**Tracked rescue robot with an arm: product brief**

**Who needs it and why**
- A university team trains and competes in mock collapsed buildings. It needs a remotely driven tracked robot that climbs to a victim, looks around, picks up small objects and turns valves.
- A student workshop with plain machines builds and repairs it. Two are wanted a year.

**Size and mass**
- At most 780 mm wide, for 800 mm doors.
- At most 720 mm long with everything movable folded, for the van.
- At most 45 kg, so that two people can lift it.

**Driving**
- Climb and descend 35 degree stairs with 180 mm steps.
- Survive tipping off one such step onto one corner.
- At least 3.5 km/h on the flat.
- Run for 3 hours on one 22.2 V battery; the team's chargers fix the voltage.

**Handling**
- Reach at least 800 mm from the arm's first lifting joint, and down to the floor ahead.
- Lift 0.3 kg at full reach, also on 15 degree ramps.
- Turn valves that need 0.7 N m.

**Sensing**
- Carry the team's laser scanner, 50 x 50 x 70 mm, with a free view ahead.

**Environment and safety**
- Dry halls with dust, grit and loose stones. Grit must stay out of the drives.
- One emergency stop cuts all drives. The robot must then stay put on the stairs, and its computer must stay on.

**Service**
- Battery and track motors can be changed at the venue with hand tools, leaving the tracks on.

**Cost**
- At most 20,000 euros a robot for material, bought parts and outside work.

# The design

## What the stairs and the van ask

At 35 degrees, 180 mm steps put their edges 180 / sin 35° = 314 mm apart along the slope. To rest on two edges at all times, the robot needs 628 mm of track on the stairs, yet it may be only 720 mm long in the van.

I size the drives at the 45 kg limit, a weight of 441 N. On the stairs each track pulls 441 x sin 35° / 2 = 126.5 N. For a fall onto one corner I assume 3 kN on one outer wheel, about seven times the weight.

| Question | Option | At the limits | Verdict |
|---|---|---|---|
| Stairs | Long fixed tracks | 628 + 176 over the wheels = 804 mm | Too long |
| | Short tracks, four tracked flippers | About 900 mm on the ground, 650 over the folded tracks | Chosen |
| Flipper drive | One motor for each flipper | Two more gearmotors, 2.1 kg | Heavier and dearer |
| | One for each pair | Left and right move together | Chosen |
| Shoulder | Two large servos | 5.6 N m for long, 7.3 needed | Too weak |
| | One servo and springs | See below | Chosen, with limits; a second servo is to join them |

## Two motions on one axle

Each corner carries a main wheel and a flipper wheel on one hollow sleeve, so one drive turns both belts. The flipper shaft, 15 mm thick, passes through the sleeves from side to side. From the middle outward come the hull (185 mm), the main belt (190 to 253), the flipper belt (264 to 327) and the hub cap (350).

The sleeve's bearings are 57 mm apart, and the flipper wheel's middle is 89 mm outside the outer one. A 3 kN landing puts 3 x 146 / 57 = 7.7 kN on the outer bearing and 4.7 kN on the inner; they are rated 8.3 and 5 kN. At the belt's outer edge it puts 9.3 and 6.3 kN on them. A milled motor plate holds the inner bearing, centres the outer housing and is screwed to floor and deck. The 3 mm side plate is therefore spared the axle's moment.

One 80 W motor gives 4.9 N m at its wheel after a 2:1 gear pair, and a track needs 126.5 N x 0.0785 m = 9.9. Each track gets two. Only one of the two has a brake, because the flipper gear takes the room behind the other.

A slip hub set to 60 N m protects the flipper gearbox. At slip the end keys bear 60 / 0.0075 / (2 x 18 x 2) = 111 MPa.

## An arm that small servos can lift

The payload alone asks 0.3 x 9.81 x 0.89 = 2.6 N m of the shoulder. The arm, about 0.95 kg centred half a metre out, adds 4.7. A large smart servo stalls at 8.4 N m and gives about a third of that for long. Strain-wave drives would carry the load, but several of them would strain the cost aim. Springs over the shoulder, under the arm and behind the elbow take part of the weight instead.

Five axes place and turn the hand: yaw, shoulder, elbow, wrist pitch and roll. Without roll, the hand couldn't turn a valve.

| Axis | Needs | For long / peak |
|---|---|---|
| Track, each side | 9.9 N m | 9.8 / 30 |
| Flipper pair, carrying half of 45 kg | 220 N x 0.219 m = 48 N m | 44 / 60 |
| Yaw, on a 15° ramp | 7.3 x sin 15° = 1.9 N m | 2.8 / 8.4 |
| Shoulder, with springs | Estimated 3.1 N m level ahead, 4.3 raised ahead, 5.3 behind | 2.8 / 8.4 |
| Elbow, at full reach, where its spring is nearly slack | About 2.9 N m | 2.8 / 8.4 |
| Wrist pitch | About 0.9 N m | 1.4 / 4.1 |
| Roll | 0.7 N m | 0.8 / 2.5 |
| Fingers | Hold 2.9 N | 7.7 N a pad |

With a friction of 0.5, two pads hold 7.7 N. A four-point bearing takes the arm's moment at the turret, so the yaw servo carries torque only.

The girders are 30 x 35 x 1.5 mm tubes with windows, which save weight and let wires in.

## Pieces for two robots a year

No mould pays at this volume. Flat work is laser cut, and most of the rest suits a saw, lathe and mill. Gear cutting, hardening and anodising are bought in.

| Pieces | Material | Process |
|---|---|---|
| Side plates, floor, flipper plates, bogie bars | 6061-T6 | Laser cut, drilled |
| Deck, nose, tail, box walls, forks, fingers | 5052-H32 | Laser cut; all but the deck folded |
| Cross bars, rails, girders | 6061-T6 | Sawn, then drilled or milled |
| Motor plates | 6061-T6 | Milled |
| Bearing housings, turret | 6061-T6 | Turned, milled |
| Sleeves, track gears, hub caps | 7075-T6 | Turned; gears hobbed |
| Pinions, flipper gears | 16MnCr5 | Hobbed, case-hardened |
| Wheels, rollers, idlers | Acetal | Milled or turned |
| Palm, levers, wrist fork | PETG | Printed |
| Side gaskets, filter mats | Foam | Laser cut |

Folding asks for inside radii of one sheet thickness. Printing gives the palm its servo seat, the room for the gears and a lug for the idle finger's pin in one piece.

Bought parts include the belts, gearmotors, servos, bearings, slip hubs, springs, battery and electronics.

## Keeping grit out and power under control

Foam closes the gap between each side plate and the edges of floor, nose and tail. Lip seals stand behind the outer wheel bearings. The flipper bearings are sealed, with 0.4 mm gaps in front of their seals. Mats of open-cell foam, 5 mm thick, are glued over the box's air slots, inside the front wall and outside the rear one. Through bare slots, 4 mm wide, grit would reach the box and, by the deck's openings, the hull. The grommets in the box's walls still leave it a way: their bores are 12 mm wide, and some hold a single lead of 1.5 or 3 mm. Foam plugs, slit for the leads, must close them, and the turret's, 7 mm wide round a 3 mm lead, which opens into the hull.

The battery feeds a fuse, main switch and contactor. The stop button opens the contactor and cuts the brakes' separate supply, so springs close them. Computer and router have their own converter ahead of the contactor. Arm cables run inside the girders, with slack loops at the joints.

## Building and opening it

Cross bars, rails and flipper drives go onto the floor first. The left side with its axle units follows, then nose and tail, the right side, the track motors and the deck. Wheels slide on inside slack belts, which are then tightened. Box, arm, springs, battery and lid come last.

For service the taped lid slides off to the rear and the battery lifts out through the deck. A track motor's two flange screws face that hatch, and it leaves the same way with its pinion.

## Check against the brief

| Target | Verdict |
|---|---|
| Width 780 mm | Met: 700 |
| Length 720 mm | Met: about 655, over the rear camera's lead |
| Mass 45 kg | To be weighed: estimates run from 33 to 38 kg |
| 35° stairs | To be tested: at 45 kg the track motors are just over their lasting torque, and the flipper motors a tenth over theirs; their heating over a whole climb must be worked out, and stronger motors fitted if it is too much |
| Fall onto a corner | Missed at 3 kN on the belt's outer edge: both wheel bearings are overloaded, and must grow or stand further apart. That load is assumed; the fall is to be tested |
| 3.5 km/h | To be tested under load: 4.1 without load at 22.2 V |
| 3 hours | To be tested: 444 Wh allows 148 W, of which the electronics take 54 |
| Reach 800 mm, and the floor | Met: 409 + 273 + 68 + 140 = 890; the wrist comes down to 298 - 273 = 25 mm |
| 0.3 kg at full reach | Missed for long holds: the shoulder exceeds its lasting torque but stays below stall. Beside the springs it needs a second large servo, 2 x 2.8 = 5.6 N m against 5.3. Only 6% is spare, on an estimate: the arm's weight, poses on ramps, and the servo's supply and its room to turn past the box are still to be checked. The elbow is just over its lasting torque too, and needs a stronger servo or a spring that still pulls there |
| 15° ramps | Yaw met: 1.9 of 2.8 N m; the shoulder's limit remains |
| Valve, 0.7 N m | Servo suffices, at 0.8 N m; friction doesn't: 7.7 N needs a rim 182 mm across, wider than the hand opens. The fingers must catch a spoke or lever; their strength is to be worked out, and the printed hand is to be tested |
| Scanner | Met ahead while the arm isn't lowered there, from the nose's left corner; turret and raised flippers hide parts of the sides |
| Grit | Missed: the arm's servos aren't sealed, and the grommets of box and turret are open round their leads until plugs close them. Filter mats cover the box's air slots; the box's sealing, and its cooling through the mats, are to be tested |
| Stop and hold | Cut-off and live computer met by the circuit; holding missed: 9.9 / 38 = 0.26 N m on a 0.32 N m brake. That is too little in hand: the track brakes need 2 x 0.26 = 0.52 N m. The centre brackets stand 2 mm behind these motors, so the brakes may grow to the motors' 45 mm across but no longer; whether one of that size holds 0.52 is to be checked |
| Service | To be tested |
| 20,000 euros | Not costed: the parts list must be priced before release; paired flippers, springs, laser-cut plate and printed parts serve it |

Some weak spots remain. The arm has no brakes, so without power it sinks against its springs and gears; the team must say whether it may, or shoulder and elbow need brakes. Front and rear flippers can't both lie level inward, because their tips would collide; one pair stays raised.

Two others must go. The arm's servos aren't sealed against dust, and the springs that bend over shoulder and elbow leave no room for boots: dust-tight servos of no less torque must replace them, and their fit and heat are then to be tested. The tracks run unguarded, and a hand can be drawn in where a belt meets its wheel: guards fixed to the hull must close these places on the main tracks, and guards that turn with the flippers must close them there, without trapping stones.

Not yet in the model below, and each holding up its release:
- track guards and stronger brakes
- second shoulder servo
- more torque at the elbow
- arm brakes, unless the team can do without
- larger or wider-set wheel bearings
- dust-tight servos
- plugs in the grommets of box and turret

design.py (build123d, millimetres) builds the pieces and their assembly, and ends with product, the parts list, where each made piece names the folder of its shop programs. Its other words: bodies: what moves as one, the first standing still; joins: how the copies of a body hold; joints: a tree, each at 0 in the pose drawn; couples: gears, screws, belts and cables; rolls: how it runs on the floor; springs: their two ends; cables: drawn only; order: each copy with the way it comes from, and how far; show: about six seconds of the product at work; along: threaded on before the wire is fixed; yearly: how many are made in a year; spec: the ratings, loads, sizes and flows of such a product; drives: what moves each axis; tools: tool points with their payload. Part 1 of 5:

FILE: design.py
"""Tracked rescue robot: two main tracks, four tracked flippers, an electronics box and a light five-axis arm with a gripper.

The nose points to -x and the robot's left side to -y."""
import math

from build123d import *


FLIPPER_ANGLE = {-1: 90.5, 1: 160}  # front pair, rear pair
WHEEL_ANGLE = {-1: 18.5, 1: -11}
UPPER_ANGLE, FORE_ANGLE, HAND_ANGLE, ROLL_ANGLE, FINGER_ANGLE, PAN_ANGLE = 42, 142.8, 182.5, 20, 40, 25

# Screws, ISO 261 and ISO 273
PITCH = {2: 0.4, 2.5: 0.45, 3: 0.5, 4: 0.7, 5: 0.8, 6: 1, 8: 1.25}
CLEAR = {2: 2.4, 2.5: 2.9, 3: 3.4, 4: 4.5, 5: 5.5, 6: 6.6, 8: 8.4}
SINK = 2.24  # ISO 10642 head across, in screw diameters
EDGE = 0.5  # lead-in on turned ends and bores
CLINCH_HOLE = {4: 5.4, 5: 6.4}  # for self-clinching nuts

# Hull
AXLE_X, AXLE_Z = 237, 88  # 116 belt teeth round both wheels and the idler
HULL_X, HULL_Y, SKID_Z, DECK_Z = 303, 185, 38, 175
BROW_Z, CHIN_Z = 156, 75  # the upright part of nose and tail
SIDE_T, DECK_T, SKIN_T = 3, 3, 2
INNER_Y = HULL_Y - SIDE_T
FLOOR_Z, FLOOR_T = 40, 3
FLOOR_TOP = FLOOR_Z + FLOOR_T
FLOOR_X, DECK_X = 264, 282
LAP, LAP_SCREWS = 10, (-110, -50, 50, 110)  # nose and tail reach under floor and deck and are screwed to both, which braces the hull's ends
GASKET_W, GASKET_T, GASKET_GAP = 5, 2, 1.4  # foam, squeezed between each side plate and the edges of floor, nose and tail
SKIN_W = 2 * (INNER_Y - GASKET_GAP)
BAR, BAR_HOLES = 10, (-150, 0, 150)
FLOOR_BAR_X, DECK_BAR_X = 170, 125
RAIL, RAIL_HOLE = (2 * FLOOR_BAR_X - BAR - 1, 12, 8), 8  # ties the floor's edge to the side plate; the floor's screws, from the side plate
RAIL_FLOOR_X, RAIL_SIDE_X = (-128, -64, 0, 64, 128), (-96, -32, 32, 96)
BROW_SCREW, CHIN_SCREW = 12, 22  # along the slopes, from the upright part
HATCH, REAR_HATCH, REAR_HATCH_AT = (112, 296), (28, 130), (244, 85)
DECK_WINDOWS = ((-91, -101, 48, 82), (-91, 8, 48, 78), (-91, 110, 48, 66), (89, -80, 44, 92), (87, 18, 44, 62), (172, 52, 62, 66),
                (89, 106, 44, 66), (174, 126, 58, 36))  # x, y, length, width
LAMP_Y, LAMP_Z, LAMP_WINDOW, LAMP_SCREWS = 98, 126, (76, 24), 90
GUARD_Y, GUARD, AERIAL = 110, (60, 10, 12), (40, 4, 1.5)
SCANNER_AT, SCANNER, SCANNER_SCREWS = (-258, -148), (50, 41, 70), ((-20, -20), (20, 20))

# Belts and wheels
BELT_W, BELT_T, BELT_PITCH = 63, 3, 12.5
TOOTH = (5.8, 2.8, 2.6)  # foot, crest, height
CLEAT_W, CLEAT_H, CLEAT_PITCH = 3.5, 6.5, 37.5
GUIDE_W, GUIDE_H = 6, 3
GROOVE_D, GUIDE_GROOVE = 6.5, (8, 4)
WHEEL_D, WHEEL_TEETH, WHEEL_WEB = 157, 40, 3
WHEEL_RIM_D, WHEEL_HUB_D, WHEEL_HUB_Z, WHEEL_RECESS = 141, 48, 25, (41, 5)
WHEEL_RIB, WHEEL_CORNER, WHEEL_FILLET = 4, 6.5, 2  # a rib between each two windows, from the web to the hub's end
WHEEL_WINDOWS, WHEEL_WINDOW = 8, (39, 55, 13, 24, 3.5)  # from radius, to radius, inner width, outer width, corner
TIP_D, TIP_TEETH = 54, 14
ROLLER_D, ROLLER_TEETH, ROLLER_W, ROLLER_X = 61.5, 16, 57.4, 94
IDLER_D, IDLER_W, IDLER_Z = 50, 53.4, 162
ROLLER_CORES, IDLER_CORES, TIP_CORES = (33, 13, 51, 6), (31, 13, 47, 6), (31, 10, 58, 8)  # circle, diameter, depth and number of holes in the back
TRACK_Y, FLIPPER_Y = 190, 264  # inner edges of the belts
ROLLER_Z = CLEAT_H + BELT_T + ROLLER_D / 2
BOGIE_T, BOGIE_L, BOGIE_H, BOGIE_SPAN = 5, 214, 26, 58
BOGIE_POST_D, BOGIE_POST_SCREWS, BOGIE_MOUNT = 30, 12, (28, 26)
BOGIE_POST_CORES = (16, 10)  # circle and diameter of two holes along the post
PIN_D, PIN_PLAY, WASHER = 12, 0.15, (18, 6.4, 1.6)  # ISO 7093
SMALL_WASHER = (10, 5.3, 1)  # ISO 7089
ARM_PIVOT, ARM_T, ARM_CLAMP, ARM_SWING, IDLER_PIN_L = (75, 140), 4, 40, 19, 54
ARM_L, ARM_ANGLE = math.hypot(ARM_PIVOT[0], IDLER_Z - ARM_PIVOT[1]), math.degrees(math.atan2(IDLER_Z - ARM_PIVOT[1], -ARM_PIVOT[0]))

# Flippers
FLIPPER_L, PLATE_T, PLATE_GAP = 219, 4, 65
INNER_PLATE_T = 3  # the outer plate carries the torque
PLATE_ROOT_R, PLATE_TIP_R, PLATE_SHOULDER = 36, 23, (60, 57)
PLATE_WINDOW = ((84, 30), (196, 7), 100)  # wide corner, narrow corner, crown of the arch
PLATE_EYE = (50, 25, 32.5)  # centre, radius, flat side
POST_D, POST_AT = 12, ((120, -33), (120, 33))
TIP_PIN_D, TIP_HEAD, TIP_THREAD = 16, (19, 2), 15
TIP_TRAVEL = 3  # each way, in slots under the screw heads: 6 mm of slack or take-up for the belt
CAP_D, CAP_T, CAP_SPIGOT_D, CAP_BORE_L, CAP_PCD = 55, 18, 30, 18, 42
CAP_CORES = (10, 16, 17)  # diameter and depth of four pairs of holes in the back, and their angle from the middle between two screws
HOLDER_D, HOLDER_PCD, HOLDER_STEP = 58, 50, 1  # seat of the inner plate's bearing
FLIPPER_BEARING, FLIPPER_LIP_D = (30, 42, 7), 38.5  # 61806-2RS
SEAL_GAP, FLINGER = 0.4, (50, 2)  # narrow gaps keep grit off that bearing's seals: round the short spacer, and under a disc on the long one
INNER_PLATE_Y = FLIPPER_Y - 1 - INNER_PLATE_T
OUTER_PLATE_Y = INNER_PLATE_Y + INNER_PLATE_T + PLATE_GAP

# Drives inside the hull
SHAFT_D, SHAFT_L, SHAFT_KEY = 15, 692, (5, 5, 3, 2.3)  # DIN 6885: width, height, depth in shaft, depth in hub
SLEEVE_D, SLEEVE_BORE, SLEEVE_KEY = 30, 19, (8, 7, 4, 3.3)
SLEEVE_Y, SLEEVE_END_Y, COLLAR_D = 141, 326, 35
END_KEY_L, GEAR_KEY_L, WHEEL_KEY_L = CAP_BORE_L, 20, 28
BUSH = (17, 10, 23, 1)  # outside, length, flange, flange thickness
BEARING, BEARING_Y = (30, 55, 13), 200  # 6006-2RS, right against the main wheel's hub
INNER_BEARING, BEARING_LIP_D = (30, 47, 9), 43  # 61906-2RS
SEAT_PRESS = 0.02  # the outer rings sit in N7 seats
SEAL, SEAL_ROOM = (30, 47, 7), 7.5  # behind the outer bearing
CIRCLIP = (28.6, 1.5, 1.6)  # DIN 471: groove diameter, ring thickness, groove width
HOUSING_SPIGOT, HOUSING_FLANGE, HOUSING_BARREL_D, HOUSING_PCD = (66, 5), (90, 5), 64, 78
HOUSING_FLATS, HOUSING_HOLLOW = 70, (57, 5)  # across the flange; diameter and reach of the room behind the seal
SPACER_D, END_PLAY = 35, 0.4  # play of the sleeve between its bearings, and of the wheels on the sleeve
MOTOR_PLATE_Y, MOTOR_PLATE_T = 145, 10
MOTOR_PLATE_H = INNER_Y - MOTOR_PLATE_Y  # its wall stands round the gear, right up to the side plate
GEAR_ROOM, GEAR_WALL, PINION_ROOM, WALL_BOSS, WALL_CORNER = 65, 3.5, 42, 11, 7.5
PILLAR_X, PILLAR_T, PILLAR_SCREWS = 15, 8, (6, 21)  # the wall runs on to floor and deck, and is screwed to both
PILLAR_ENDS = (FLOOR_TOP - AXLE_Z, DECK_Z - DECK_T - AXLE_Z)
PILLAR_TOP = PILLAR_ENDS[1] - BAR / 2  # a screw through the side plate
FLANGE_X, FLANGE_W, FLANGE_EAR, FLANGE_SCREWS = 26.5, 64, 10, 50  # the track motor's flange butts on the motor plate
FLANGE_CHEEK, FLANGE_PLAY = (7, 5), 0.3  # reach and thickness of the cheeks that guide it; its play under the wall
STANDOFF_D, SPIGOT_D, SPIGOT_L, SPIGOT_SEAT = 12, 8, 2, 2.2  # spigots line up the bearing seats at both ends of a standoff
MODULE, BACKLASH, PINION_TEETH, TRACK_TEETH, FLIPPER_TEETH = 1.5, 0.12, 20, 40, 56
GEAR_FACE, GEAR_L, GEAR_GAP = 12, 20, 2
PINION_HUB, TRACK_HUB = 24, 46
GEAR_RECESS, GEAR_WEB = 74, 6  # the flipper gear's web lies between the slip hub's linings
GEAR_HOLES = (61, 9, 12)  # circle, diameter and number, outside the linings
SLIP_HUB, SLIP_FLANGE, SLIP_BUSH, SLIP_THREAD, SLIP_TORQUE = (50, 36), 7, 36, (30, 1.5), 60  # N m at which the flippers give way
PINION_BEARING, PINION_SHOULDER, PINION_PLAY = (17, 26, 5), 20, 0.2
BRIDGE_T, BRIDGE_SPAN = 8, 52
MOTOR_D, MOTOR_L, MOTOR_BOSS, MOTOR_PCD, MOTOR_SHAFT, MOTOR_KEY = 45, 118, (22, 2), 35, (10, 32), (4, 4, 2.5, 1.8)
MOTOR_KEY_L, TRACK_BRAKE_L, FLIPPER_BRAKE_L = 25, 20, 16
TRACK_CENTRES = MODULE * (PINION_TEETH + TRACK_TEETH) / 2
FLIPPER_CENTRES, FLIPPER_MOTOR_ANGLE = MODULE * (PINION_TEETH + FLIPPER_TEETH) / 2, 54
BRACKET_T, BRACKET_FLOOR_SCREWS, BRACKET_DECK_SCREWS = 10, (-10, 44), (-12, 42)
BRACKET_WINDOWS = ((32, -5, 34, 50, 8), (-4, 54, 18, 26, 8))  # x, y, length, height, corner
RING_D, RING_W, RING_HUB, RING_GAP = 40.74, 10, (27, 18), 0.2  # magnetic encoder: 64 poles of 2 mm
READER, READER_SCREWS, READER_SLEEVE, READER_ANGLE = (25, 35, 10), (17, 28), (7, 4), 130
READER_FACE = RING_D / 2 + RING_GAP

# Box
BOX_FRONT, BOX_REAR, BOX_H, BOX_T, LID_T = -145, 283, 100, 1.2, 2
BOX_L, BOX_X, LID_Z = BOX_REAR - BOX_FRONT, (BOX_FRONT + BOX_REAR) / 2, DECK_Z + BOX_H
BOX_LIP, BOX_FOOT, BOX_RETURN, BOX_SCREW, STRUT, STRUT_DROP = 12, 26, 22, 12, 8, 10
BOX_FOOT_HOLE, BOX_FOOT_X, REAR_FOOT_Y, END_FLANGE = 17, (-175, -30, 175), (-45, 40), 290
CARD, CARD_T, CARD_DROP = (330, 86), 0.3, 4
TAPE_W, TAPE_T = 50, 0.25
SPRING_GUIDE = (40, 10, 14)  # width, radius, height
GROMMET, SMALL_GROMMET, GROMMET_LIP = (16, 12, 21, 1.5), (10, 7, 13, 2), 2  # hole, bore, flange, groove; thickness of a flange
FRONT_GROMMETS, REAR_GROMMET = ((22, 78), (-120, 25), (120, 20)), (150, 82)  # y and height in the wall
STOP_AT, SWITCH_AT, SOCKET_AT, FAN_AT = (-8, 40), (105, 40), (-155, 40), (-95, 55)  # rear wall
STOP_HOLE, PANEL_HOLE, FAN, FAN_SCREWS = 22.3, 12.3, (60, 15), 50  # IEC 60947-5-1 hole for the stop button
INLET_AT, INLET_FILTER, OUTLET_FILTER = (118, 62), (72, 50, 5), (62, 5)  # mats over the air slots; the round one lies between the heads of the fan's screws
STOP_BODY, STOP_COLLAR, STOP_HEAD, STOP_RISE, STOP_STEM_D = (22, 13), (29.5, 11), (40, 19), 39, 18
STOP_NUT, STOP_PANEL, STOP_BLOCK, STOP_DEEP = (29, 6), 2, (10, 38), 47
STOP_GUARD, SWITCH_BODY, SWITCH_KNOB, SWITCH_STUDS = (64, 44, 2), (46, 30), (40, 17), 22
MAST_AT, MAST, MAST_T, MAST_H, MAST_LEAD = (259, 160), 35, 2, 33, (231, 149, 5)

# Electrics
BATTERY, BATTERY_PLUG, BATTERY_NEST, BATTERY_BAR, BATTERY_POST_Y = (90, 200, 65), (30, 80, 12), (110, 220, 20), (30, 256, 4), 118
BATTERY_PAD, BATTERY_PADS, SQUEEZED = (30, 180, 12), (-26, 26), (10.5, 8.5)  # the foam under and over the battery, as fitted
BATTERY_STRAP = 22
BATTERY_STOP, BATTERY_STOP_HOLE, BATTERY_STOP_Y = (336, 40, 18), 11, (-120, -40, 40, 120)  # the foot's length, height, foot; the stops are the floor's beams too
BATTERY_STOP_TAB, BATTERY_STOP_NUT = (20, 24), (12, 28)  # length and height of a tab on each side plate, and the place of its nut
# Cased units: length, width, height, fins, terminals
DRIVER, DRIVER_AT = (65, 80, 22, 6, 6), {"front": (-112, -60), "rear": (112, -60), "flippers": (-112, 60)}
INERTIAL, INERTIAL_AT = (36, 40, 14, 0, 1), (112, 60)
COMPUTER, COMPUTER_AT = (115, 111, 48, 12, 9), (180, -85)
CONVERTER, CONVERTER_AT = (70, 74, 32, 6, 5), (184, 52)
LOGIC_CONVERTER, LOGIC_CONVERTER_AT = (44, 74, 22, 3, 2), (-109, 110)
LOGIC_FUSE, LOGIC_FUSE_AT = (24, 66, 24, 0, 5), (-71, 110)
CONTACTOR, CONTACTOR_AT, AUXILIARY = (40, 44, 45, 0, 4), (160, 126), ((-14, -5), (-14, 5))  # the terminals of its auxiliary contact
SUPPLY, SUPPLY_AT = (30, 76, 24, 0, 7), (84, 106)
FUSE, FUSE_AT = (30, 76, 24, 0, 7), (133, 53)
BUS_HUB, BUS_HUB_AT = (24, 86, 12, 0, 8), (-78, 8)
ROUTER, ROUTER_AT = (60, 90, 22, 0, 4), (-100, -101)
TERMINAL_PITCH, TERMINAL_IN, TERMINAL_DEEP = 10, 6, 3
EAR = 6  # from a unit's case to its mounting hole
BOARD, BOARD_AT, BOARD_HOLES, BOARD_RISE = (58, 116, 2), (89, -80), (50, 108), 10
BOARD_PLUGS = {"supply": (-10, 51), "coil": (10, 51), "stop": (23, 36), "bus": (23, 21), "drivers": (23, 5), "front encoder": (23, -13), "rear encoder": (23, -32)}
BOARD_USB = (-8, -36, 5.5)

# Smart servos: width, length beyond and behind the axis, thickness, horn diameter, horn height, horn screw and its circle
# The large one has the case of the MX-106, 40.2 x 65.1 x 46; the small one that of the MX-28
BIG_RAILS = [(x, y) for x in (4, -18, -40) for y in (-17.3, 17.3)]
SMALL_BACK = [(x, y) for x in (0, -16) for y in (-14, 14)]
BIG = dict(w=40.2, top=13.1, tail=52, t=46, horn=28, rise=3.5, screw=2.5, pcd=22, foot=(48.5, 11), rails=BIG_RAILS, notches=(-7, -29), socket=-12)
SMALL = dict(w=35.5, top=12, tail=38.5, t=35.5, horn=22, rise=3, screw=2, pcd=16, foot=(35, 8.5), rails=SMALL_BACK, notches=(-8, -24), socket=0)
SERVO_THREAD, SERVO_RAIL = 6, 8

# Turret
TURRET_X, TURRET_BASE, TURRET_D, TURNTABLE = -213, (134, 10), 103, (112, 3)
TURNTABLE_Z, TURRET_H = 241, 54  # the yaw servo's case lies under the bearing
TURRET_PILOT, TURRET_NOTCH = 2, (42, 56)  # the housing's seat in the base; width and reach of the room for the servo's tail
TURRET_RECESS, TURRET_BORE, TURRET_PCD, TURRET_SCREWS = (90, 8), 93, 98, 84
YAW_BEARING, YAW_LIP, YAW_CLAMP, YAW_CLAMP_PCD = (50, 66, 8), (62, 2), (84, 3), 76
YAW_NIP = 0.2  # both rings stand proud of their seats, so that clamp and retainer press on the rings alone
COUPLING, COUPLING_SLOT, YAW_CABLE = (24, 32, 5), (24.06, 34, 5.5), (8, -31, 20)
RETAINER_D, RETAINER_T, RETAINER_SCREWS = 54, 3, (38, 18)
SHOULDER_X, SHOULDER_Z = -205, TURNTABLE_Z + 57
FRONT_EYES, UNDER_EYE = ((-18, -20), (-18, 20)), (35, 0)  # spring eyes on the turntable
SADDLE_R, SADDLE_DROP, SADDLE_SKIRT = 26, 2, 10  # the springs ride over the servo's head on it; its centre and its skirt's edge lie below the axis
SADDLE_CHEEK, SADDLE_PLAY, SADDLE_CORNER, SADDLE_SLOT = 1.5, 0.2, 5.5, BIG["horn"] + 1
SHIELD_R, SHIELD_AT, SHIELD_Y, SHIELD_LEG, SHIELD_FOOT, SHIELD_SCREWS = 34, (27, 62), 32.5, (4, 30), 16, ((10, 43), (24, 43))

# Arm
UPPER_L, FORE_L = 409, 268
TUBE_H, TUBE_W, TUBE_T = 30, 35, 1.5
FORK_REACH, FORK_W, FORK_T, STIFFENER = 38, 28, 2, (26, BIG["t"] + 2, 4)
FORK_WINDOWS = ((17, 3.5, 12), (25.5, 6, 14))  # from the axis, length, width
FORK_HOLES, WRIST_HOLES, WRIST_BOSS = (20.5, 9.5), (14, 8), (11, 1)
FOOT_T, FOOT_CHEEK = 5, (3, 9)
PLUG_T, PLUG_PLAY, PLUG_SIDE = 8, 0.1, (-9.5, 0, 9.5)
PLUG_HOLES = [(x, y) for x in (-8, 8) for y in (-4.5, 4.5)]
UPPER_TUBE = UPPER_L - FORK_REACH - BIG["tail"] - FOOT_T
FORE_OFFSET, FORE_TAIL = FORK_REACH + TUBE_H / 2, 13.5
FORE_TUBE = FORE_TAIL + FORE_L - SMALL["tail"] - FOOT_T
WINDOW_L, TOP_WINDOW_W = 61, 18
UPPER_WINDOWS, UPPER_WINDOW_W = [61 + 71.5 * k for k in range(4)], 22
UPPER_TOP_WINDOWS = [(35, 32), *[(92 + 71.5 * k, WINDOW_L) for k in range(3)], (290, 28)]
UNDER_BRIDGE = (151.5, 159.5)  # the under spring's loop hangs on this strip of the underside, and the spring lies in the long window before it
UNDER_WINDOWS = [((a + b) / 2, b - a) for a, b in ((10.5, UNDER_BRIDGE[0]), (UNDER_BRIDGE[1], 194))] + UPPER_TOP_WINDOWS[3:]
FORE_WINDOWS, FORE_WINDOW_W = [61.5 + 68.5 * k for k in range(3)], 24
UPPER_HOOK, FORE_HOOK, HOOK_Y, HOOK_D = 128, 95.8, 5, 3
UPPER_TIE, FORE_TIE = (19, -3), (22, -8)  # holes for cable ties
LEAD_PLUG, LEAD_PLUG_X = (14, 7, 11), 115  # joins the hand camera's lead inside the forearm
WRIST_REACH, WRIST_W, WRIST_T, ROLL_DROP = 29, 25, 3, 8

# Hand: x forward from the roll horn, y toward the servo, z toward the driven finger
PALM_L, PALM_H, PALM_BACK, PALM_GAP, PALM_SIDE = 46, 80, 4, (-10, 10), (8, 9)
PIVOT_X, FINGER_TEETH, FINGER_BACKLASH, LEVER_T = 24, 22, 0.5, 11
PIVOT_Z = MODULE * FINGER_TEETH / 2
PIVOT_PIN, PIVOT_PRESS, PIVOT_PLAY = (6, 24), 0.05, 0.2  # ISO 2338: the idle finger's pin is pressed into the cover and pushed into the palm
PIVOT_BOSS_D, PIVOT_GAP, PIVOT_LUG_T = 14, (-5.7, 5.8), 3  # the idle lever lies between a boss on the cover and a lug on the palm
LEVER, LEVER_SCREWS, LEVER_SINK = (-3.5, 5.5), (29, 39), 4
LEVER_TOE, TOE_SCREW = (22, 6), 16  # length and depth of the lever beyond the finger's knee
COVER_SCREWS, PALM_ROOM, PALM_MOUTH = ((6, -33), (6, 33)), 71, 25
GRIP_SERVO, GRIP_AXIS, GRIP_EARS, GRIP_EAR_HOLES, GRIP_HORN = (40.4, 20, 39), 10.1, (54.5, 2.5), (49.5, 10), (20, 14)
HOOD, NOSE, HAND_CAMERA = (32, 38), (28, 17, 11), (12, 14)
CAMERA_PLUG, CAMERA_PLUG_AT = (14, 9, 6), (20, -22)
FINGER_T, FINGER_W, FINGER_H, FINGER_ROOT, FINGER_KNEE, FINGER_RUN, FINGER_TONGUE = 2, 18, 9, 22, 53, 47, 26
FINGER_NOTCH = 4.5
PAD_W, PAD_LOBES = 20, ((73, -7, 15), (59, 7, 11), (57, -8, 8))

# Rear camera
DOME_AT, DOME, DOME_TILT = (-36, 37), (26, 15), 25
LENS_AT, LENS_D, LENS_TILT = (-48, 24), 21, 43
CRADLE = ((0, 0, 34, 30), (12, 2, 40, 32), (26, 6, 44, 34), (36, 8, 44, 30), (41, 8, 34, 22))  # height, centre, length, width
CRADLE_FRONT, TONGUE, TONGUE_Z, TONGUE_SCREW, TONGUE_HEAD = -20, (14, 6), 27, -7, 8.5

UP = (Align.CENTER, Align.CENTER, Align.MIN)
DOWN = (Align.CENTER, Align.CENTER, Align.MAX)
CUT = Mode.SUBTRACT


def polar(radius, angle, centre=(0, 0)):
    return centre[0] + radius * math.cos(math.radians(angle)), centre[1] + radius * math.sin(math.radians(angle))


def ring_of(diameter, count, start=0):
    return [polar(diameter / 2, start + 360 * k / count) for k in range(count)]


def corners(length, width, centre=(0, 0)):
    return [(centre[0] + i * length / 2, centre[1] + j * width / 2) for i in (-1, 1) for j in (-1, 1)]


def frame(origin, z, x=None):
    return Plane(origin=origin, x_dir=x, z_dir=z).location


def on(points, z, way=1):
    """Places at height z over the points, looking up or down."""
    return [frame((x, y, z), (0, 0, way), (1, 0, 0)) for x, y in points]


def ears(size, at):
    return [(at[0], at[1] + s * (size[1] / 2 + EAR)) for s in (-1, 1)]


def brow(along, depth=0):
    """x and z of a point on the tail's upper slope; the nose is its mirror image."""
    return polar(depth, 225, polar(along, 135, (HULL_X, BROW_Z)))


def chin(along, depth=0):
    return polar(depth, 135, polar(along, 225, (HULL_X, CHIN_Z)))


FLOOR_BARS = [(s * FLOOR_BAR_X, FLOOR_TOP + BAR / 2) for s in (-1, 1)]
DECK_BARS = [(s * DECK_BAR_X, DECK_Z - DECK_T - BAR / 2) for s in (-1, 1)]
END_BARS = [brow(BROW_SCREW, SKIN_T + BAR / 2), chin(CHIN_SCREW, SKIN_T + BAR / 2)]
FLOOR_SCREWS = [(x, y) for x, _ in FLOOR_BARS for y in BAR_HOLES] + [(s * (AXLE_X - x), 0) for s in (-1, 1) for x in BRACKET_FLOOR_SCREWS]
RAIL_SCREWS, RAIL_SIDE_SCREWS = [(x, s * (INNER_Y - RAIL_HOLE)) for s in (-1, 1) for x in RAIL_FLOOR_X], [(x, FLOOR_TOP + RAIL[2] / 2) for x in RAIL_SIDE_X]
PILLAR_END_SCREWS = [p for z in PILLAR_SCREWS for p in corners(2 * (AXLE_X - PILLAR_X), 2 * (MOTOR_PLATE_Y + z))]
PILLAR_SIDE_SCREWS = [(s * (AXLE_X - PILLAR_X), AXLE_Z + PILLAR_TOP) for s in (-1, 1)]
FLOOR_LAP_SCREWS, DECK_LAP_SCREWS = [[(s * (x - LAP / 2), y) for s in (-1, 1) for y in LAP_SCREWS] for x in (FLOOR_X, DECK_X)]
DECK_BAR_SCREWS, DECK_BRACKET_SCREWS = [(x, y) for x, _ in DECK_BARS for y in BAR_HOLES], [(s * (AXLE_X - x), 0) for s in (-1, 1) for x in BRACKET_DECK_SCREWS]
FLOOR_UNITS = [p for at in DRIVER_AT.values() for p in ears(DRIVER, at)] + ears(INERTIAL, INERTIAL_AT)
DECK_UNITS = [p for size, at in [(COMPUTER, COMPUTER_AT), (CONTACTOR, CONTACTOR_AT), (SUPPLY, SUPPLY_AT), (FUSE, FUSE_AT), (ROUTER, ROUTER_AT), (BUS_HUB, BUS_HUB_AT), (CONVERTER, CONVERTER_AT),
                                   (LOGIC_CONVERTER, LOGIC_CONVERTER_AT), (LOGIC_FUSE, LOGIC_FUSE_AT)] for p in ears(size, at)]
BOX_SCREWS = [(BOX_X - s * x, s * (HULL_Y - BOX_FOOT_HOLE)) for x in BOX_FOOT_X for s in (-1, 1)] + [(BOX_REAR - BOX_FOOT_HOLE, y) for y in REAR_FOOT_Y]
BATTERY_POSTS, BATTERY_Z = [(0, s * BATTERY_POST_Y) for s in (-1, 1)], FLOOR_TOP + SQUEEZED[0]
BATTERY_POST_L = BATTERY[2] + sum(SQUEEZED)
BATTERY_STOP_SCREWS = [(s * (BATTERY_NEST[0] / 2 + BATTERY_STOP_HOLE), y) for s in (-1, 1) for y in BATTERY_STOP_Y]
BATTERY_STOP_SIDE_SCREWS = [(s * (BATTERY_NEST[0] / 2 + BATTERY_STOP_NUT[0]), FLOOR_TOP + BATTERY_STOP_NUT[1]) for s in (-1, 1)]
HOUSING_SCREWS = ring_of(HOUSING_PCD, 4, 45)
BOGIE_SCREWS = [(s * BOGIE_MOUNT[0], BOGIE_MOUNT[1]) for s in (-1, 1)]
READER_HOLES = [polar(s * READER_SCREWS[1] / 2, READER_ANGLE + 90, polar(READER_FACE + READER_SCREWS[0], READER_ANGLE)) for s in (-1, 1)]
FLIPPER_MOTOR_AT = polar(FLIPPER_CENTRES, FLIPPER_MOTOR_ANGLE)
PINION_PLACE = Location(FLIPPER_MOTOR_AT, FLIPPER_MOTOR_ANGLE - 90)  # on the centre bracket, with x along the bridge
MOTOR_SCREWS, BRIDGE_SCREWS = ring_of(MOTOR_PCD, 4, 45), ring_of(BRIDGE_SPAN, 2)
SLIP_HUB_Z = BRACKET_T / 2 + GEAR_GAP
PINION_TEETH_Z = SLIP_HUB_Z + SLIP_FLANGE
BRIDGE_Z = PINION_TEETH_Z + GEAR_FACE + 1
PINION_SCREW = frame((PINION_SHOULDER / 2, 0, PINION_TEETH_Z - 4), (1, 0, 0))
ARM_SCREWS = [ARM_PIVOT, polar(ARM_CLAMP, ARM_ANGLE, ARM_PIVOT)]
COLLAR_Y = (BEARING_Y + BEARING[2], TRACK_Y + WHEEL_HUB_Z)
GEAR_Y = MOTOR_PLATE_Y + MOTOR_PLATE_T + GEAR_GAP
CLIP_Y = (MOTOR_PLATE_Y - END_PLAY - CIRCLIP[1], FLIPPER_Y + BELT_W - WHEEL_RECESS[1])
FLIPPER_BEARING_Y = INNER_PLATE_Y + INNER_PLATE_T + HOLDER_STEP
SPACER_L = (FLIPPER_BEARING_Y - TRACK_Y - BELT_W + WHEEL_RECESS[1] - END_PLAY / 2, FLIPPER_Y + WHEEL_HUB_Z - FLIPPER_BEARING_Y - FLIPPER_BEARING[2] - END_PLAY / 2)
SLEEVE_KEYS = [(GEAR_Y + GEAR_L / 2, GEAR_KEY_L), *[(y + WHEEL_HUB_Z + 1 + WHEEL_KEY_L / 2, WHEEL_KEY_L) for y in (TRACK_Y, FLIPPER_Y)]]
SHAFT_KEYS = [(SLIP_HUB_Z + SLIP_HUB[1] / 2, SLIP_HUB[1]), *[(s * (SHAFT_L - END_KEY_L) / 2, END_KEY_L) for s in (-1, 1)]]
YAW_FLOOR = TURRET_BASE[1] - TURRET_RECESS[1]
YAW_HORN_Z = DECK_Z + YAW_FLOOR + BIG["t"] + BIG["rise"]
YAW_SERVO_SCREWS = [(-x, y) for x, y in BIG_RAILS[:2] + BIG_RAILS[-2:]]
TURRET_Z = DECK_Z + TURRET_BASE[1] - TURRET_PILOT
YAW_BEARING_Z = TURRET_Z + TURRET_H - YAW_LIP[1] - YAW_BEARING[2]
MAST_HOLES = [(y, x + 8) for x, y in SMALL_BACK]


# Features that many pieces share


def tapped(d, depth):
    """A blind tapped hole at each of the current places."""
    Cylinder(d / 2, depth, align=DOWN, mode=CUT)
    Cylinder((d - PITCH[d]) / 2, depth + 3 * PITCH[d], align=DOWN, mode=CUT)


def drilled(d, depth):
    Cylinder(d / 2, depth, align=DOWN, mode=CUT)


def countersunk(d, depth):
    Cylinder(CLEAR[d] / 2, depth, align=DOWN, mode=CUT)
    Cone(CLEAR[d] / 2, SINK * d / 2, (SINK * d - CLEAR[d]) / 2, align=DOWN, mode=CUT)


def keyway(bore, key, length):
    Box(bore / 2 + key[3], key[0], length, align=(Align.MIN, Align.CENTER, Align.MIN), mode=CUT)


def half_section(*points, edge=EDGE):
    """The section of a turned piece through its (diameter, z) corners, listed anticlockwise; outside corners are broken."""
    ring = [Vector(d / 2, z) for d, z in points]
    outline = []
    for before, corner, after in zip(ring[-1:] + ring, ring, ring[1:] + ring[:1]):
        a, b = corner - before, after - corner
        if edge and corner.X > 0 and a.cross(b).Z > 0 and min(a.length, b.length) >= 3 * edge:
            outline += [corner - a.normalized() * edge, corner + b.normalized() * edge]
        else:
            outline.append(corner)
    with BuildSketch(Plane.XZ) as section:
        Polygon(*[(p.X, p.Y) for p in outline], align=None)
    return section.sketch


def bent_section(plane, points, thickness):
    """The section of a bent sheet whose middle runs through the points; the inside radius is one thickness."""
    with BuildSketch(plane) as section:
        with BuildLine():
            FilletPolyline(*points, radius=1.5 * thickness)
        trace(line_width=thickness)
    return section.sketch


def gear_outline(teeth, backlash, turn=0):
    """20 degree involute teeth; one stands on the x axis."""
    pitch = MODULE * teeth / 2
    base, root, tip = pitch * math.cos(math.radians(20)), pitch - 1.25 * MODULE, pitch + MODULE
    involute = lambda r: math.tan(a := math.acos(min(base / r, 1))) - a
    half = lambda r: math.degrees((math.pi * MODULE / 2 - backlash) / (2 * pitch) + involute(pitch) - involute(r))
    low = max(base, root)
    with BuildSketch() as outline:
        with BuildLine():
            for k in range(teeth):
                middle = turn + 360 * k / teeth
                flank = lambda r, s: polar(r, middle + s * half(r))
                for s in (-1, 1):
                    ThreePointArc(flank(low, s), flank((low + tip) / 2, s), flank(tip, s))
                    if low > root:
                        Line(flank(root, s), flank(low, s))
                ThreePointArc(flank(tip, -1), polar(tip, middle), flank(tip, 1))
                Line(flank(root, 1), polar(root, middle + 360 / teeth - half(root)))
        make_face()
    return outline.sketch


# Hull


def hull_outline():
    top = DECK_Z - DECK_T
    half = [(HULL_X - CHIN_Z + SKID_Z, SKID_Z), (HULL_X, CHIN_Z), (HULL_X, BROW_Z), (HULL_X - top + BROW_Z, top)]
    with BuildSketch() as outline:
        Polygon(*half, *[(-x, z) for x, z in half[::-1]], align=None)
        fillet(vertices(), 2 * SKIN_T)
    return outline.sketch


def make_side_plate():
    with BuildPart() as plate:
        extrude(hull_outline(), amount=SIDE_T)
        with Locations(*on([*FLOOR_BARS, *DECK_BARS, *[(s * x, z) for s in (-1, 1) for x, z in END_BARS]], SIDE_T)):
            drilled(CLEAR[5], SIDE_T)
        with Locations(*on([(s * AXLE_X, AXLE_Z) for s in (-1, 1)], SIDE_T)):
            drilled(HOUSING_SPIGOT[0] + 0.3, SIDE_T)
        with Locations(*on([(s * (AXLE_X - x), AXLE_Z + z) for s in (-1, 1) for x, z in HOUSING_SCREWS], SIDE_T)):
            drilled(CLEAR[5], SIDE_T)  # clamped between bearing housing and motor plate
        with Locations(*on(PILLAR_SIDE_SCREWS + BATTERY_STOP_SIDE_SCREWS, SIDE_T)):
            drilled(CLEAR[4], SIDE_T)
        with Locations(*on(RAIL_SIDE_SCREWS, SIDE_T)):
            countersunk(4, SIDE_T)  # behind the bogie
        with Locations(*on([(x, ROLLER_Z + z) for x, z in BOGIE_SCREWS] + ARM_SCREWS, SIDE_T)):
            drilled(CLINCH_HOLE[5], SIDE_T)  # for the bogie and the idler's arm
    return plate.part


def make_side_gasket():
    with BuildPart() as gasket:
        with BuildSketch():
            add(hull_outline())
            offset(amount=-GASKET_W, mode=CUT)
            with Locations((0, DECK_Z)):
                Rectangle(2 * (DECK_X - LAP), 2 * BAR + 2, mode=CUT)
            with Locations(*[(s * x, z) for s in (-1, 1) for x, z in END_BARS]):
                Rectangle(BAR, BAR, rotation=45, mode=CUT)
        extrude(amount=GASKET_T)
    return gasket.part


def square_bar(length, holes, size=BAR):
    with BuildPart() as bar:
        Box(size, length, size)
        with Locations(*[frame((0, s * length / 2, 0), (0, s, 0)) for s in (-1, 1)]):
            tapped(5, 10)
        for y in holes:
            with Locations((0, y, size / 2)):
                drilled(4, size)
    return bar.part


def make_cross_bar():
    return square_bar(2 * INNER_Y, BAR_HOLES)


def make_nose_bar():
    return square_bar(2 * INNER_Y, (*BAR_HOLES, -GUARD_Y, GUARD_Y))


def make_floor_rail():
    """Along x, standing on z = 0, with its face for the side plate on y = 0."""
    length, width, high = RAIL
    with BuildPart() as rail:
        Box(length, width, high, align=(Align.CENTER, Align.MAX, Align.MIN))
        with Locations(*on([(x, -RAIL_HOLE) for x in RAIL_FLOOR_X], high)):
            drilled(4, high)
        with Locations(*[frame((x, 0, high / 2), (0, 1, 0)) for x in RAIL_SIDE_X]):
            drilled(4, width)
    return rail.part


def make_floor():
    with BuildPart() as floor:
        with BuildSketch():
            RectangleRounded(2 * FLOOR_X, SKIN_W, 2)
        extrude(amount=FLOOR_T)
        with Locations(*on(FLOOR_SCREWS + BATTERY_POSTS + RAIL_SCREWS + PILLAR_END_SCREWS, 0, -1)):
            countersunk(4, FLOOR_T)
        with Locations(*on(FLOOR_LAP_SCREWS, FLOOR_T)):
            drilled(CLEAR[3], FLOOR_T)
        with Locations(*on(FLOOR_UNITS + BATTERY_STOP_SCREWS, FLOOR_T)):
            drilled(3, FLOOR_T)
    return floor.part


def make_deck():
    with BuildPart() as deck:
        with BuildSketch():
            RectangleRounded(2 * DECK_X, 2 * HULL_Y, 2)
            RectangleRounded(*HATCH, 8, mode=CUT)  # the battery lifts out here
            with Locations(*[(REAR_HATCH_AT[0], s * REAR_HATCH_AT[1]) for s in (-1, 1)]):
                RectangleRounded(*REAR_HATCH, 8, mode=CUT)  # over the rear drives
            with Locations(COMPUTER_AT):
                RectangleRounded(COMPUTER[0] - 32, COMPUTER[1] - 16, 8, mode=CUT)  # air for the computer
            for x, y, length, width in DECK_WINDOWS:
                with Locations((x, y)):
                    RectangleRounded(length, width, 8, mode=CUT)
            with Locations((TURRET_X + YAW_CABLE[0], YAW_CABLE[1])):
                Circle(YAW_CABLE[2] / 2, mode=CUT)
            with Locations(*[(TURRET_X + x, y) for x, y in YAW_SERVO_SCREWS]):
                Circle(3.5, mode=CUT)  # room for screw heads under the turret
        extrude(amount=DECK_T)
        with Locations(*on(DECK_BAR_SCREWS + DECK_BRACKET_SCREWS + PILLAR_END_SCREWS, DECK_T)):
            countersunk(4, DECK_T)
        with Locations(*on(DECK_LAP_SCREWS, DECK_T)):
            countersunk(3, DECK_T)
        with Locations(*on([(SCANNER_AT[0] + x, SCANNER_AT[1] + y) for x, y in SCANNER_SCREWS], 0, -1)):
            countersunk(3, DECK_T)
        for points, d in ((BOX_SCREWS, CLINCH_HOLE[4]), (DECK_UNITS + corners(*BOARD_HOLES, BOARD_AT), 3), (corners(TURRET_SCREWS, TURRET_SCREWS, (TURRET_X, 0)), CLINCH_HOLE[5])):
            with Locations(*on(points, DECK_T)):
                drilled(d, DECK_T)
    return deck.part


def end_cover(nose):
    """Drawn as it stands at the tail, at its true height, with the outside of its upright face on x = 0."""
    middle = SKIN_T / 2
    knee = middle * math.tan(math.radians(22.5))
    face, low, high = HULL_X - middle, FLOOR_Z - middle, DECK_Z - DECK_T - middle
    path = [(FLOOR_X - LAP, low), (face - CHIN_Z - knee + low, low), (face, CHIN_Z + knee), (face, BROW_Z - knee), (face + BROW_Z - knee - high, high), (DECK_X - LAP, high)]
    with BuildPart() as cover:
        extrude(bent_section(Plane.XZ, [(x - HULL_X, z) for x, z in path], SKIN_T), amount=SKIN_W / 2, both=True)
        for (x, z), way, holes in ((brow(BROW_SCREW), 1, BAR_HOLES + (-GUARD_Y, GUARD_Y) * nose), (chin(CHIN_SCREW), -1, BAR_HOLES)):
            with Locations(*[frame((x - HULL_X, y, z), (1, 0, way)) for y in holes]):
                drilled(CLEAR[4], SKIN_T)
        for edge, z in ((FLOOR_X, FLOOR_Z), (DECK_X, DECK_Z - DECK_T)):
            with Locations(*on([(edge - LAP / 2 - HULL_X, y) for y in LAP_SCREWS], z)):
                drilled(3, SKIN_T)
        if nose:
            with BuildSketch(Plane.YZ):
                with Locations((-LAMP_Y, LAMP_Z), (LAMP_Y, LAMP_Z)):
                    RectangleRounded(LAMP_WINDOW[0] + 0.8, LAMP_WINDOW[1] + 0.8, 4)
                    with GridLocations(LAMP_SCREWS, 0, 2, 1):
                        Circle(CLEAR[3] / 2)
            extrude(amount=-SKIN_T, mode=CUT)
    return cover.part


def make_nose_cover():
    return end_cover(True)


def make_tail_cover():
    return end_cover(False)


def make_guard_bar():
    length, height, width = GUARD
    with BuildPart() as bar:
        with BuildSketch():
            Rectangle(length, height, align=Align.MIN)
            fillet(vertices().group_by(Axis.X)[-1], 3)
        extrude(amount=width)
        with Locations(frame((BROW_SCREW, height, width / 2), (0, 1, 0))):
            drilled(CLEAR[4], height)
    return bar.part


# Drives


def spigot_seat(hole, thickness):
    drilled(SPIGOT_D, SPIGOT_SEAT)
    drilled(hole, thickness)


def make_bearing_housing():
    (spigot, sunk), (flange, thick), (hollow, reach) = HOUSING_SPIGOT, HOUSING_FLANGE, HOUSING_HOLLOW
    spigot, seat, bore = spigot - 0.02, BEARING_Y - HULL_Y, BEARING[1] - SEAT_PRESS
    high, seal = seat + BEARING[2], seat - SEAL_ROOM
    with BuildPart() as housing:
        revolve(half_section((hollow, -sunk), (spigot, -sunk), (spigot, 0), (flange, 0), (flange, thick), (HOUSING_BARREL_D, thick), (HOUSING_BARREL_D, high), (bore, high), (bore, seat),
                             (SEAL[1], seat), (SEAL[1], seal), (BEARING_LIP_D, seal), (BEARING_LIP_D, reach), (hollow, reach)), Axis.Z)
        Box(HOUSING_FLATS, HOUSING_FLATS, 2 * flange, mode=Mode.INTERSECT)
        with Locations(*on(HOUSING_SCREWS, thick)):
            drilled(CLEAR[5], thick)
    return housing.part


def make_sleeve():
    length, (low, high), seat = SLEEVE_END_Y - SLEEVE_Y, [y - SLEEVE_Y for y in COLLAR_Y], BUSH[1]
    with BuildPart() as sleeve:
        revolve(half_section((SLEEVE_BORE, 0), (SLEEVE_D, 0), (SLEEVE_D, low), (COLLAR_D, low), (COLLAR_D, high), (SLEEVE_D, high), (SLEEVE_D, length), (BUSH[0], length),
                             (BUSH[0], length - seat), (SLEEVE_BORE, length - seat)), Axis.Z)
        for z in (CLIP_Y[0] + CIRCLIP[1] - CIRCLIP[2] - SLEEVE_Y, CLIP_Y[1] - SLEEVE_Y):
            with BuildSketch(Plane.XY.offset(z)):
                Circle(SLEEVE_D)
                Circle(CIRCLIP[0] / 2, mode=CUT)
            extrude(amount=CIRCLIP[2], mode=CUT)
        with BuildSketch(Plane.YZ.offset(SLEEVE_D / 2)):
            for y, long in SLEEVE_KEYS:
                with Locations((0, y - SLEEVE_Y)):
                    SlotOverall(long + 0.2, SLEEVE_KEY[0], rotation=90)
        extrude(amount=-SLEEVE_KEY[2], mode=CUT)
    return sleeve.part


def make_flipper_shaft():
    with BuildPart() as shaft:
        revolve(half_section((0, -SHAFT_L / 2), (SHAFT_D, -SHAFT_L / 2), (SHAFT_D, SHAFT_L / 2), (0, SHAFT_L / 2)), Axis.Z)
        with Locations(*[frame((0, 0, s * SHAFT_L / 2), (0, 0, s)) for s in (-1, 1)]):
            tapped(5, 14)
        for s, keys in ((1, SHAFT_KEYS), (-1, SHAFT_KEYS[1:])):  # for square-ended keys, two at each end, where the keyways are open
            with BuildSketch(Plane.YZ.offset(s * SHAFT_D / 2)):
                for z, long in keys:
                    with Locations((0, z)):
                        SlotCenterToCenter(long + 0.2, SHAFT_KEY[0], rotation=90)
            extrude(amount=-s * SHAFT_KEY[2], mode=CUT)
    return shaft.part


def flange_seat():
    with BuildSketch() as seat:
        with Locations((FLANGE_X, 0)):
            RectangleRounded(30, FLANGE_W + 0.1, 3.5, align=(Align.MIN, Align.CENTER))
    return seat.sketch


def gear_room():
    with BuildSketch() as room:
        Circle(GEAR_ROOM / 2)
        Rectangle(GEAR_ROOM, PINION_ROOM, align=(Align.MIN, Align.CENTER))
    return room.sketch


def motor_plate_outline():
    (low, high), ring = PILLAR_ENDS, GEAR_ROOM / 2 + GEAR_WALL
    with BuildSketch() as outline:
        Circle(ring)
        with Locations(*HOUSING_SCREWS):
            Circle(WALL_BOSS / 2)
        with Locations((PILLAR_X, 0)):
            Rectangle(FLANGE_X + FLANGE_CHEEK[0] - PILLAR_X, FLANGE_W + 2 * FLANGE_CHEEK[1], align=(Align.MIN, Align.CENTER))
        with Locations((PILLAR_X, low)):
            Rectangle(PILLAR_T, high - low, align=(Align.CENTER, Align.MIN))
        fillet(outline.vertices().filter_by(lambda v: low < v.Y < high and v.X < FLANGE_X), WALL_CORNER)
        fillet(outline.vertices().filter_by(lambda v: v.X > FLANGE_X and abs(v.Y) > FLANGE_W / 2), 2)
    return outline.sketch


def make_motor_plate():
    """With y upward. It holds the inner bearing, pilots the bearing housing, and hands the axle's moment to floor and deck."""
    with BuildPart() as plate:
        extrude(motor_plate_outline(), amount=MOTOR_PLATE_H)
        extrude(flange_seat(), amount=MOTOR_PLATE_T + FLANGE_PLAY, mode=CUT)
        with BuildSketch(Plane.XY.offset(MOTOR_PLATE_T)):
            add(gear_room())
        extrude(amount=MOTOR_PLATE_H, mode=CUT)
        Cylinder(BEARING_LIP_D / 2, MOTOR_PLATE_T, align=UP, mode=CUT)
        Cylinder((INNER_BEARING[1] - SEAT_PRESS) / 2, INNER_BEARING[2], align=UP, mode=CUT)
        with Locations((0, 0, MOTOR_PLATE_H)):
            drilled(HOUSING_SPIGOT[0], SPIGOT_SEAT)
            with Locations(*HOUSING_SCREWS):
                tapped(5, 14)
            with Locations((PILLAR_X, PILLAR_TOP)):
                tapped(4, 9)
        with Locations(*[frame((PILLAR_X, y, z), (0, y, 0)) for y in PILLAR_ENDS for z in PILLAR_SCREWS]):
            tapped(4, 10.5)
        with Locations(*flange_screws(FLANGE_X)):
            tapped(4, 11.5)
    return plate.part


def make_mirrored_motor_plate():
    with BuildPart() as plate:
        add(mirror(make_motor_plate(), Plane.XZ, mode=Mode.PRIVATE))
    return plate.part


def flange_screws(x):
    return [frame((x, s * FLANGE_SCREWS / 2, MOTOR_PLATE_T / 2), (1, 0, 0)) for s in (-1, 1)]


def make_motor_flange():
    """Its two screws face the battery's hatch, through which a motor comes out with its flange and pinion."""
    ear, body = FLANGE_X + FLANGE_EAR, 18.5
    with BuildPart() as flange:
        with BuildSketch():
            half = [(FLANGE_X, -FLANGE_W / 2), (ear, -FLANGE_W / 2), (ear, -body), (TRACK_CENTRES + body, -body)]
            Polygon(*half, *[(x, -y) for x, y in half[::-1]], align=None)
            fillet(vertices().group_by(Axis.X)[1], 3)
            fillet(vertices().group_by(Axis.X)[0] + vertices().group_by(Axis.X)[-1], 4)
        extrude(amount=MOTOR_PLATE_T)
        with Locations((TRACK_CENTRES, 0, MOTOR_PLATE_T)):
            drilled(MOTOR_BOSS[0], MOTOR_PLATE_T)
            with Locations(*MOTOR_SCREWS):
                countersunk(4, MOTOR_PLATE_T)
        with Locations(*flange_screws(ear)):
            drilled(CLEAR[4], FLANGE_EAR)
    return flange.part

def pinion_seat(thickness, hole):
    """For one bearing of the flipper pinion, and for the bridge's standoffs."""
    drilled(MOTOR_BOSS[0], thickness)
    drilled(PINION_BEARING[1] - SEAT_PRESS, PINION_BEARING[2])
    with Locations(*BRIDGE_SCREWS):
        spigot_seat(hole, thickness)


def make_centre_bracket():
    low, high = FLOOR_TOP - AXLE_Z, DECK_Z - DECK_T - AXLE_Z
    with BuildPart() as bracket:
        with BuildSketch():
            Polygon((-18, low), (56, low), (56, 14), (63, 24), (63, 38), (50, high), (-20, high), (-20, 46), (-42, 23), (-42, 13), (-18, -12), align=None)
            fillet(vertices(), 1)
            for x, y, *size in BRACKET_WINDOWS:
                with Locations((x, y)):
                    RectangleRounded(*size, mode=CUT)
        extrude(amount=BRACKET_T)
        Cylinder(BUSH[0] / 2, BRACKET_T, align=UP, mode=CUT)
        with Locations(Pos(0, 0, BRACKET_T) * PINION_PLACE):
            pinion_seat(BRACKET_T, 5)
            with Locations(*MOTOR_SCREWS):
                drilled(CLEAR[4], BRACKET_T)
        with Locations(*on(READER_HOLES, BRACKET_T)):
            drilled(3, BRACKET_T)
        with Locations(*[frame((x, y, BRACKET_T / 2), (0, y, 0)) for y, row in ((low, BRACKET_FLOOR_SCREWS), (high, BRACKET_DECK_SCREWS)) for x in row]):
            tapped(4, 10)
    return bracket.part


def make_pinion_bridge():
    with BuildPart() as bridge:
        with BuildSketch():
            Circle(PINION_BEARING[1] / 2 + 4)
            SlotCenterToCenter(BRIDGE_SPAN, STANDOFF_D + 2)
            fillet(vertices().filter_by(lambda v: abs(v.X) < PINION_BEARING[1] and abs(v.Y) > 1), 8)
        extrude(amount=BRIDGE_T)
        with Locations(*on([(0, 0)], 0, -1)):
            pinion_seat(BRIDGE_T, CLEAR[5])
    return bridge.part


def spur_gear(teeth, hub, bore, key):
    with BuildPart() as gear:
        extrude(gear_outline(teeth, BACKLASH), amount=GEAR_FACE, dir=(0, 0, 1))
        Cylinder(hub / 2, GEAR_L, align=UP)
        Cylinder(bore / 2, GEAR_L, align=UP, mode=CUT)
        chamfer(gear.edges().filter_by(GeomType.CIRCLE).filter_by(lambda e: e.is_closed and (abs(e.radius - bore / 2) < 0.01 or e.center().Z > GEAR_L - 1)), EDGE)
        keyway(bore, key, GEAR_L)
        with Locations(frame((hub / 2, 0, (GEAR_FACE + GEAR_L) / 2), (1, 0, 0))):
            drilled(4, hub / 2)  # set screw on the key
    return gear.part


def make_pinion():
    return spur_gear(PINION_TEETH, PINION_HUB, MOTOR_SHAFT[0], MOTOR_KEY)


def make_track_gear():
    return spur_gear(TRACK_TEETH, TRACK_HUB, SLEEVE_D, SLEEVE_KEY)


def make_flipper_pinion():
    """It runs in two bearings of its own, so the motor's shaft carries torque only; z = 0 is the bracket's middle."""
    bore, journal, wide = MOTOR_SHAFT[0], PINION_BEARING[0], PINION_BEARING[2]
    shoulder = BRIDGE_Z - PINION_PLAY
    with BuildPart() as pinion:
        revolve(half_section((bore, 0), (journal, 0), (journal, wide), (PINION_SHOULDER, wide), (PINION_SHOULDER, shoulder), (journal, shoulder), (journal, shoulder + wide), (bore, shoulder + wide),
                             edge=0.3), Axis.Z)
        with BuildSketch(Plane.XY.offset(PINION_TEETH_Z)):
            add(gear_outline(PINION_TEETH, BACKLASH))
            Circle(bore / 2, mode=CUT)
        extrude(amount=GEAR_FACE, dir=(0, 0, 1))
        keyway(bore, MOTOR_KEY, shoulder + wide)
        with Locations(PINION_SCREW):
            drilled(4, PINION_SHOULDER / 2)  # set screw on the key
    return pinion.part


def make_flipper_gear():
    with BuildPart() as gear:
        extrude(gear_outline(FLIPPER_TEETH, BACKLASH), amount=GEAR_FACE, dir=(0, 0, 1))
        with Locations((0, 0, GEAR_FACE)):
            drilled(GEAR_RECESS, GEAR_FACE - GEAR_WEB)
            drilled(SLIP_BUSH, GEAR_FACE)
        chamfer(gear.edges().filter_by(GeomType.CIRCLE).filter_by(lambda e: e.is_closed), EDGE)
        with Locations(*on(ring_of(GEAR_HOLES[0], GEAR_HOLES[2]), GEAR_WEB)):
            drilled(GEAR_HOLES[1], GEAR_WEB)
    return gear.part


def tube(outside, bore, length, edge=EDGE):
    with BuildPart() as piece:
        revolve(half_section((bore, 0), (outside, 0), (outside, length), (bore, length), edge=edge), Axis.Z)
    return piece.part


def make_bridge_standoff():
    bore, spigot, length = CLEAR[5], SPIGOT_D - 0.02, BRIDGE_Z - BRACKET_T / 2
    with BuildPart() as piece:
        revolve(half_section((bore, -SPIGOT_L), (spigot, -SPIGOT_L), (spigot, 0), (STANDOFF_D, 0), (STANDOFF_D, length), (spigot, length), (spigot, length + SPIGOT_L), (bore, length + SPIGOT_L), edge=0.3), Axis.Z)
    return piece.part


def make_short_spacer():
    return tube(SPACER_D, SLEEVE_D + 0.2, SPACER_L[0])


def make_long_spacer():
    bore, (disc, thick) = SLEEVE_D + 0.2, FLINGER
    with BuildPart() as spacer:
        revolve(half_section((bore, 0), (SPACER_D, 0), (SPACER_D, SEAL_GAP), (disc, SEAL_GAP), (disc, SEAL_GAP + thick), (SPACER_D, SEAL_GAP + thick), (SPACER_D, SPACER_L[1]), (bore, SPACER_L[1])), Axis.Z)
    return spacer.part


# Running gear


def toothed_rim(diameter, teeth, width, guide):
    """Belt grooves, one on the x axis, and the groove that the belt's guide rib runs in."""
    with Locations(*on(ring_of(diameter, teeth), width)):
        drilled(GROOVE_D, width)
    deep = diameter - 2 * GUIDE_GROOVE[1]
    revolve(half_section((deep, (width - guide) / 2), (diameter + 2, (width - guide) / 2), (diameter + 2, (width + guide) / 2), (deep, (width + guide) / 2), edge=0), Axis.Z, mode=CUT)


def make_wheel():
    inner, outer, narrow, wide, corner = WHEEL_WINDOW
    web, floor = BELT_W - WHEEL_WEB, BELT_W - WHEEL_RECESS[1]
    with BuildSketch() as pockets:
        Circle(WHEEL_RIM_D / 2)
        Circle(WHEEL_HUB_D / 2, mode=CUT)
        with PolarLocations(0, WHEEL_WINDOWS // 2, 180 / WHEEL_WINDOWS, 180):
            Rectangle(WHEEL_D, WHEEL_RIB, mode=CUT)
        fillet(pockets.vertices().filter_by(lambda v: abs(v.Y) > 1), WHEEL_CORNER)
    with BuildPart() as wheel:
        revolve(half_section((SLEEVE_D, WHEEL_HUB_Z), (WHEEL_RIM_D, WHEEL_HUB_Z), (WHEEL_RIM_D, 0), (WHEEL_D, 0), (WHEEL_D, BELT_W), (WHEEL_RECESS[0], BELT_W), (WHEEL_RECESS[0], floor), (SLEEVE_D, floor),
                             edge=0), Axis.Z)
        extrude(pockets.sketch, amount=web, mode=CUT)
        fillet(wheel.edges().filter_by_position(Axis.Z, web - 0.1, web + 0.1).filter_by(lambda e: WHEEL_RECESS[0] < 2 * math.hypot(*tuple(e @ 0)[:2]) < WHEEL_D - 1), WHEEL_FILLET)
        chamfer(wheel.edges().filter_by(GeomType.CIRCLE).filter_by(lambda e: abs(e.radius - SLEEVE_D / 2) < 0.01), EDGE)
        toothed_rim(WHEEL_D, WHEEL_TEETH, BELT_W, GUIDE_GROOVE[0])
        with BuildSketch(Plane.XY.offset(BELT_W)):
            with PolarLocations(0, WHEEL_WINDOWS):
                Polygon((inner, -narrow / 2), (outer, -wide / 2), (outer, wide / 2), (inner, narrow / 2), align=None)
            fillet(vertices(), corner)
        extrude(amount=-WHEEL_WEB, mode=CUT)
        keyway(SLEEVE_D, SLEEVE_KEY, floor)
    return wheel.part


def toothed_roller(diameter, teeth, width, bore, guide):
    with BuildPart() as roller:
        Cylinder(diameter / 2, width, align=UP)
        Cylinder(bore / 2, width, align=UP, mode=CUT)
        chamfer(roller.edges().filter_by(GeomType.CIRCLE).filter_by(lambda e: e.radius < bore), EDGE)
        toothed_rim(diameter, teeth, width, guide)
    return roller.part


def cored(solid, circle, d, depth, count):
    with BuildPart() as roller:
        add(solid)
        with Locations(*on(ring_of(circle, count), 0, -1)):
            drilled(d, depth)
    return roller.part


def make_tip_pulley():
    return cored(toothed_roller(TIP_D, TIP_TEETH, BELT_W, TIP_PIN_D, GUIDE_GROOVE[0]), *TIP_CORES)


def make_bogie_roller():
    return cored(toothed_roller(ROLLER_D, ROLLER_TEETH, ROLLER_W, PIN_D, GUIDE_GROOVE[0] + BELT_W - BOGIE_SPAN), *ROLLER_CORES)


def make_idler():
    return cored(tube(IDLER_D, PIN_D, IDLER_W), *IDLER_CORES)


def tapped_rod(diameter, length, d, points=((0, 0),), depth=10):
    with BuildPart() as rod:
        revolve(half_section((0, 0), (diameter, 0), (diameter, length), (0, length)), Axis.Z)
        with Locations(*on(points, length), *on(points, 0, -1)):
            tapped(d, depth)
    return rod.part


def make_idler_pin():
    return tapped_rod(PIN_D - PIN_PLAY, IDLER_PIN_L, 6, depth=14)


def make_idler_arm():
    """Along x from its pivot."""
    wide = polar(ARM_CLAMP + 2, ARM_SWING + 14)
    with BuildPart() as arm:
        with BuildSketch():
            half = [(-9, -6), (wide[0], -wide[1]), (ARM_CLAMP + 10, -wide[1]), (ARM_L + 11, -8)]
            Polygon(*half, *[(x, -y) for x, y in half[::-1]], align=None)
            fillet(vertices(), 6)
            Circle(CLEAR[5] / 2, mode=CUT)
            with BuildLine(mode=Mode.PRIVATE):
                swing = CenterArc((0, 0), ARM_CLAMP, -ARM_SWING, 2 * ARM_SWING)
            SlotArc(swing, CLEAR[5], mode=CUT)
        extrude(amount=ARM_T)
        with Locations(*on([(ARM_L, 0)], 0, -1)):
            countersunk(6, ARM_T)
    return arm.part


BOGIE_POST_HOLES = [(0, s * BOGIE_POST_SCREWS / 2) for s in (-1, 1)]


def make_roller_pin():
    return tapped_rod(PIN_D - PIN_PLAY, BOGIE_SPAN, 4)


def make_bogie_post():
    with BuildPart() as post:
        add(tapped_rod(BOGIE_POST_D, BOGIE_SPAN, 4, BOGIE_POST_HOLES))
        with Locations(*on(ring_of(BOGIE_POST_CORES[0], 2), BOGIE_SPAN)):
            drilled(BOGIE_POST_CORES[1], BOGIE_SPAN)
    return post.part
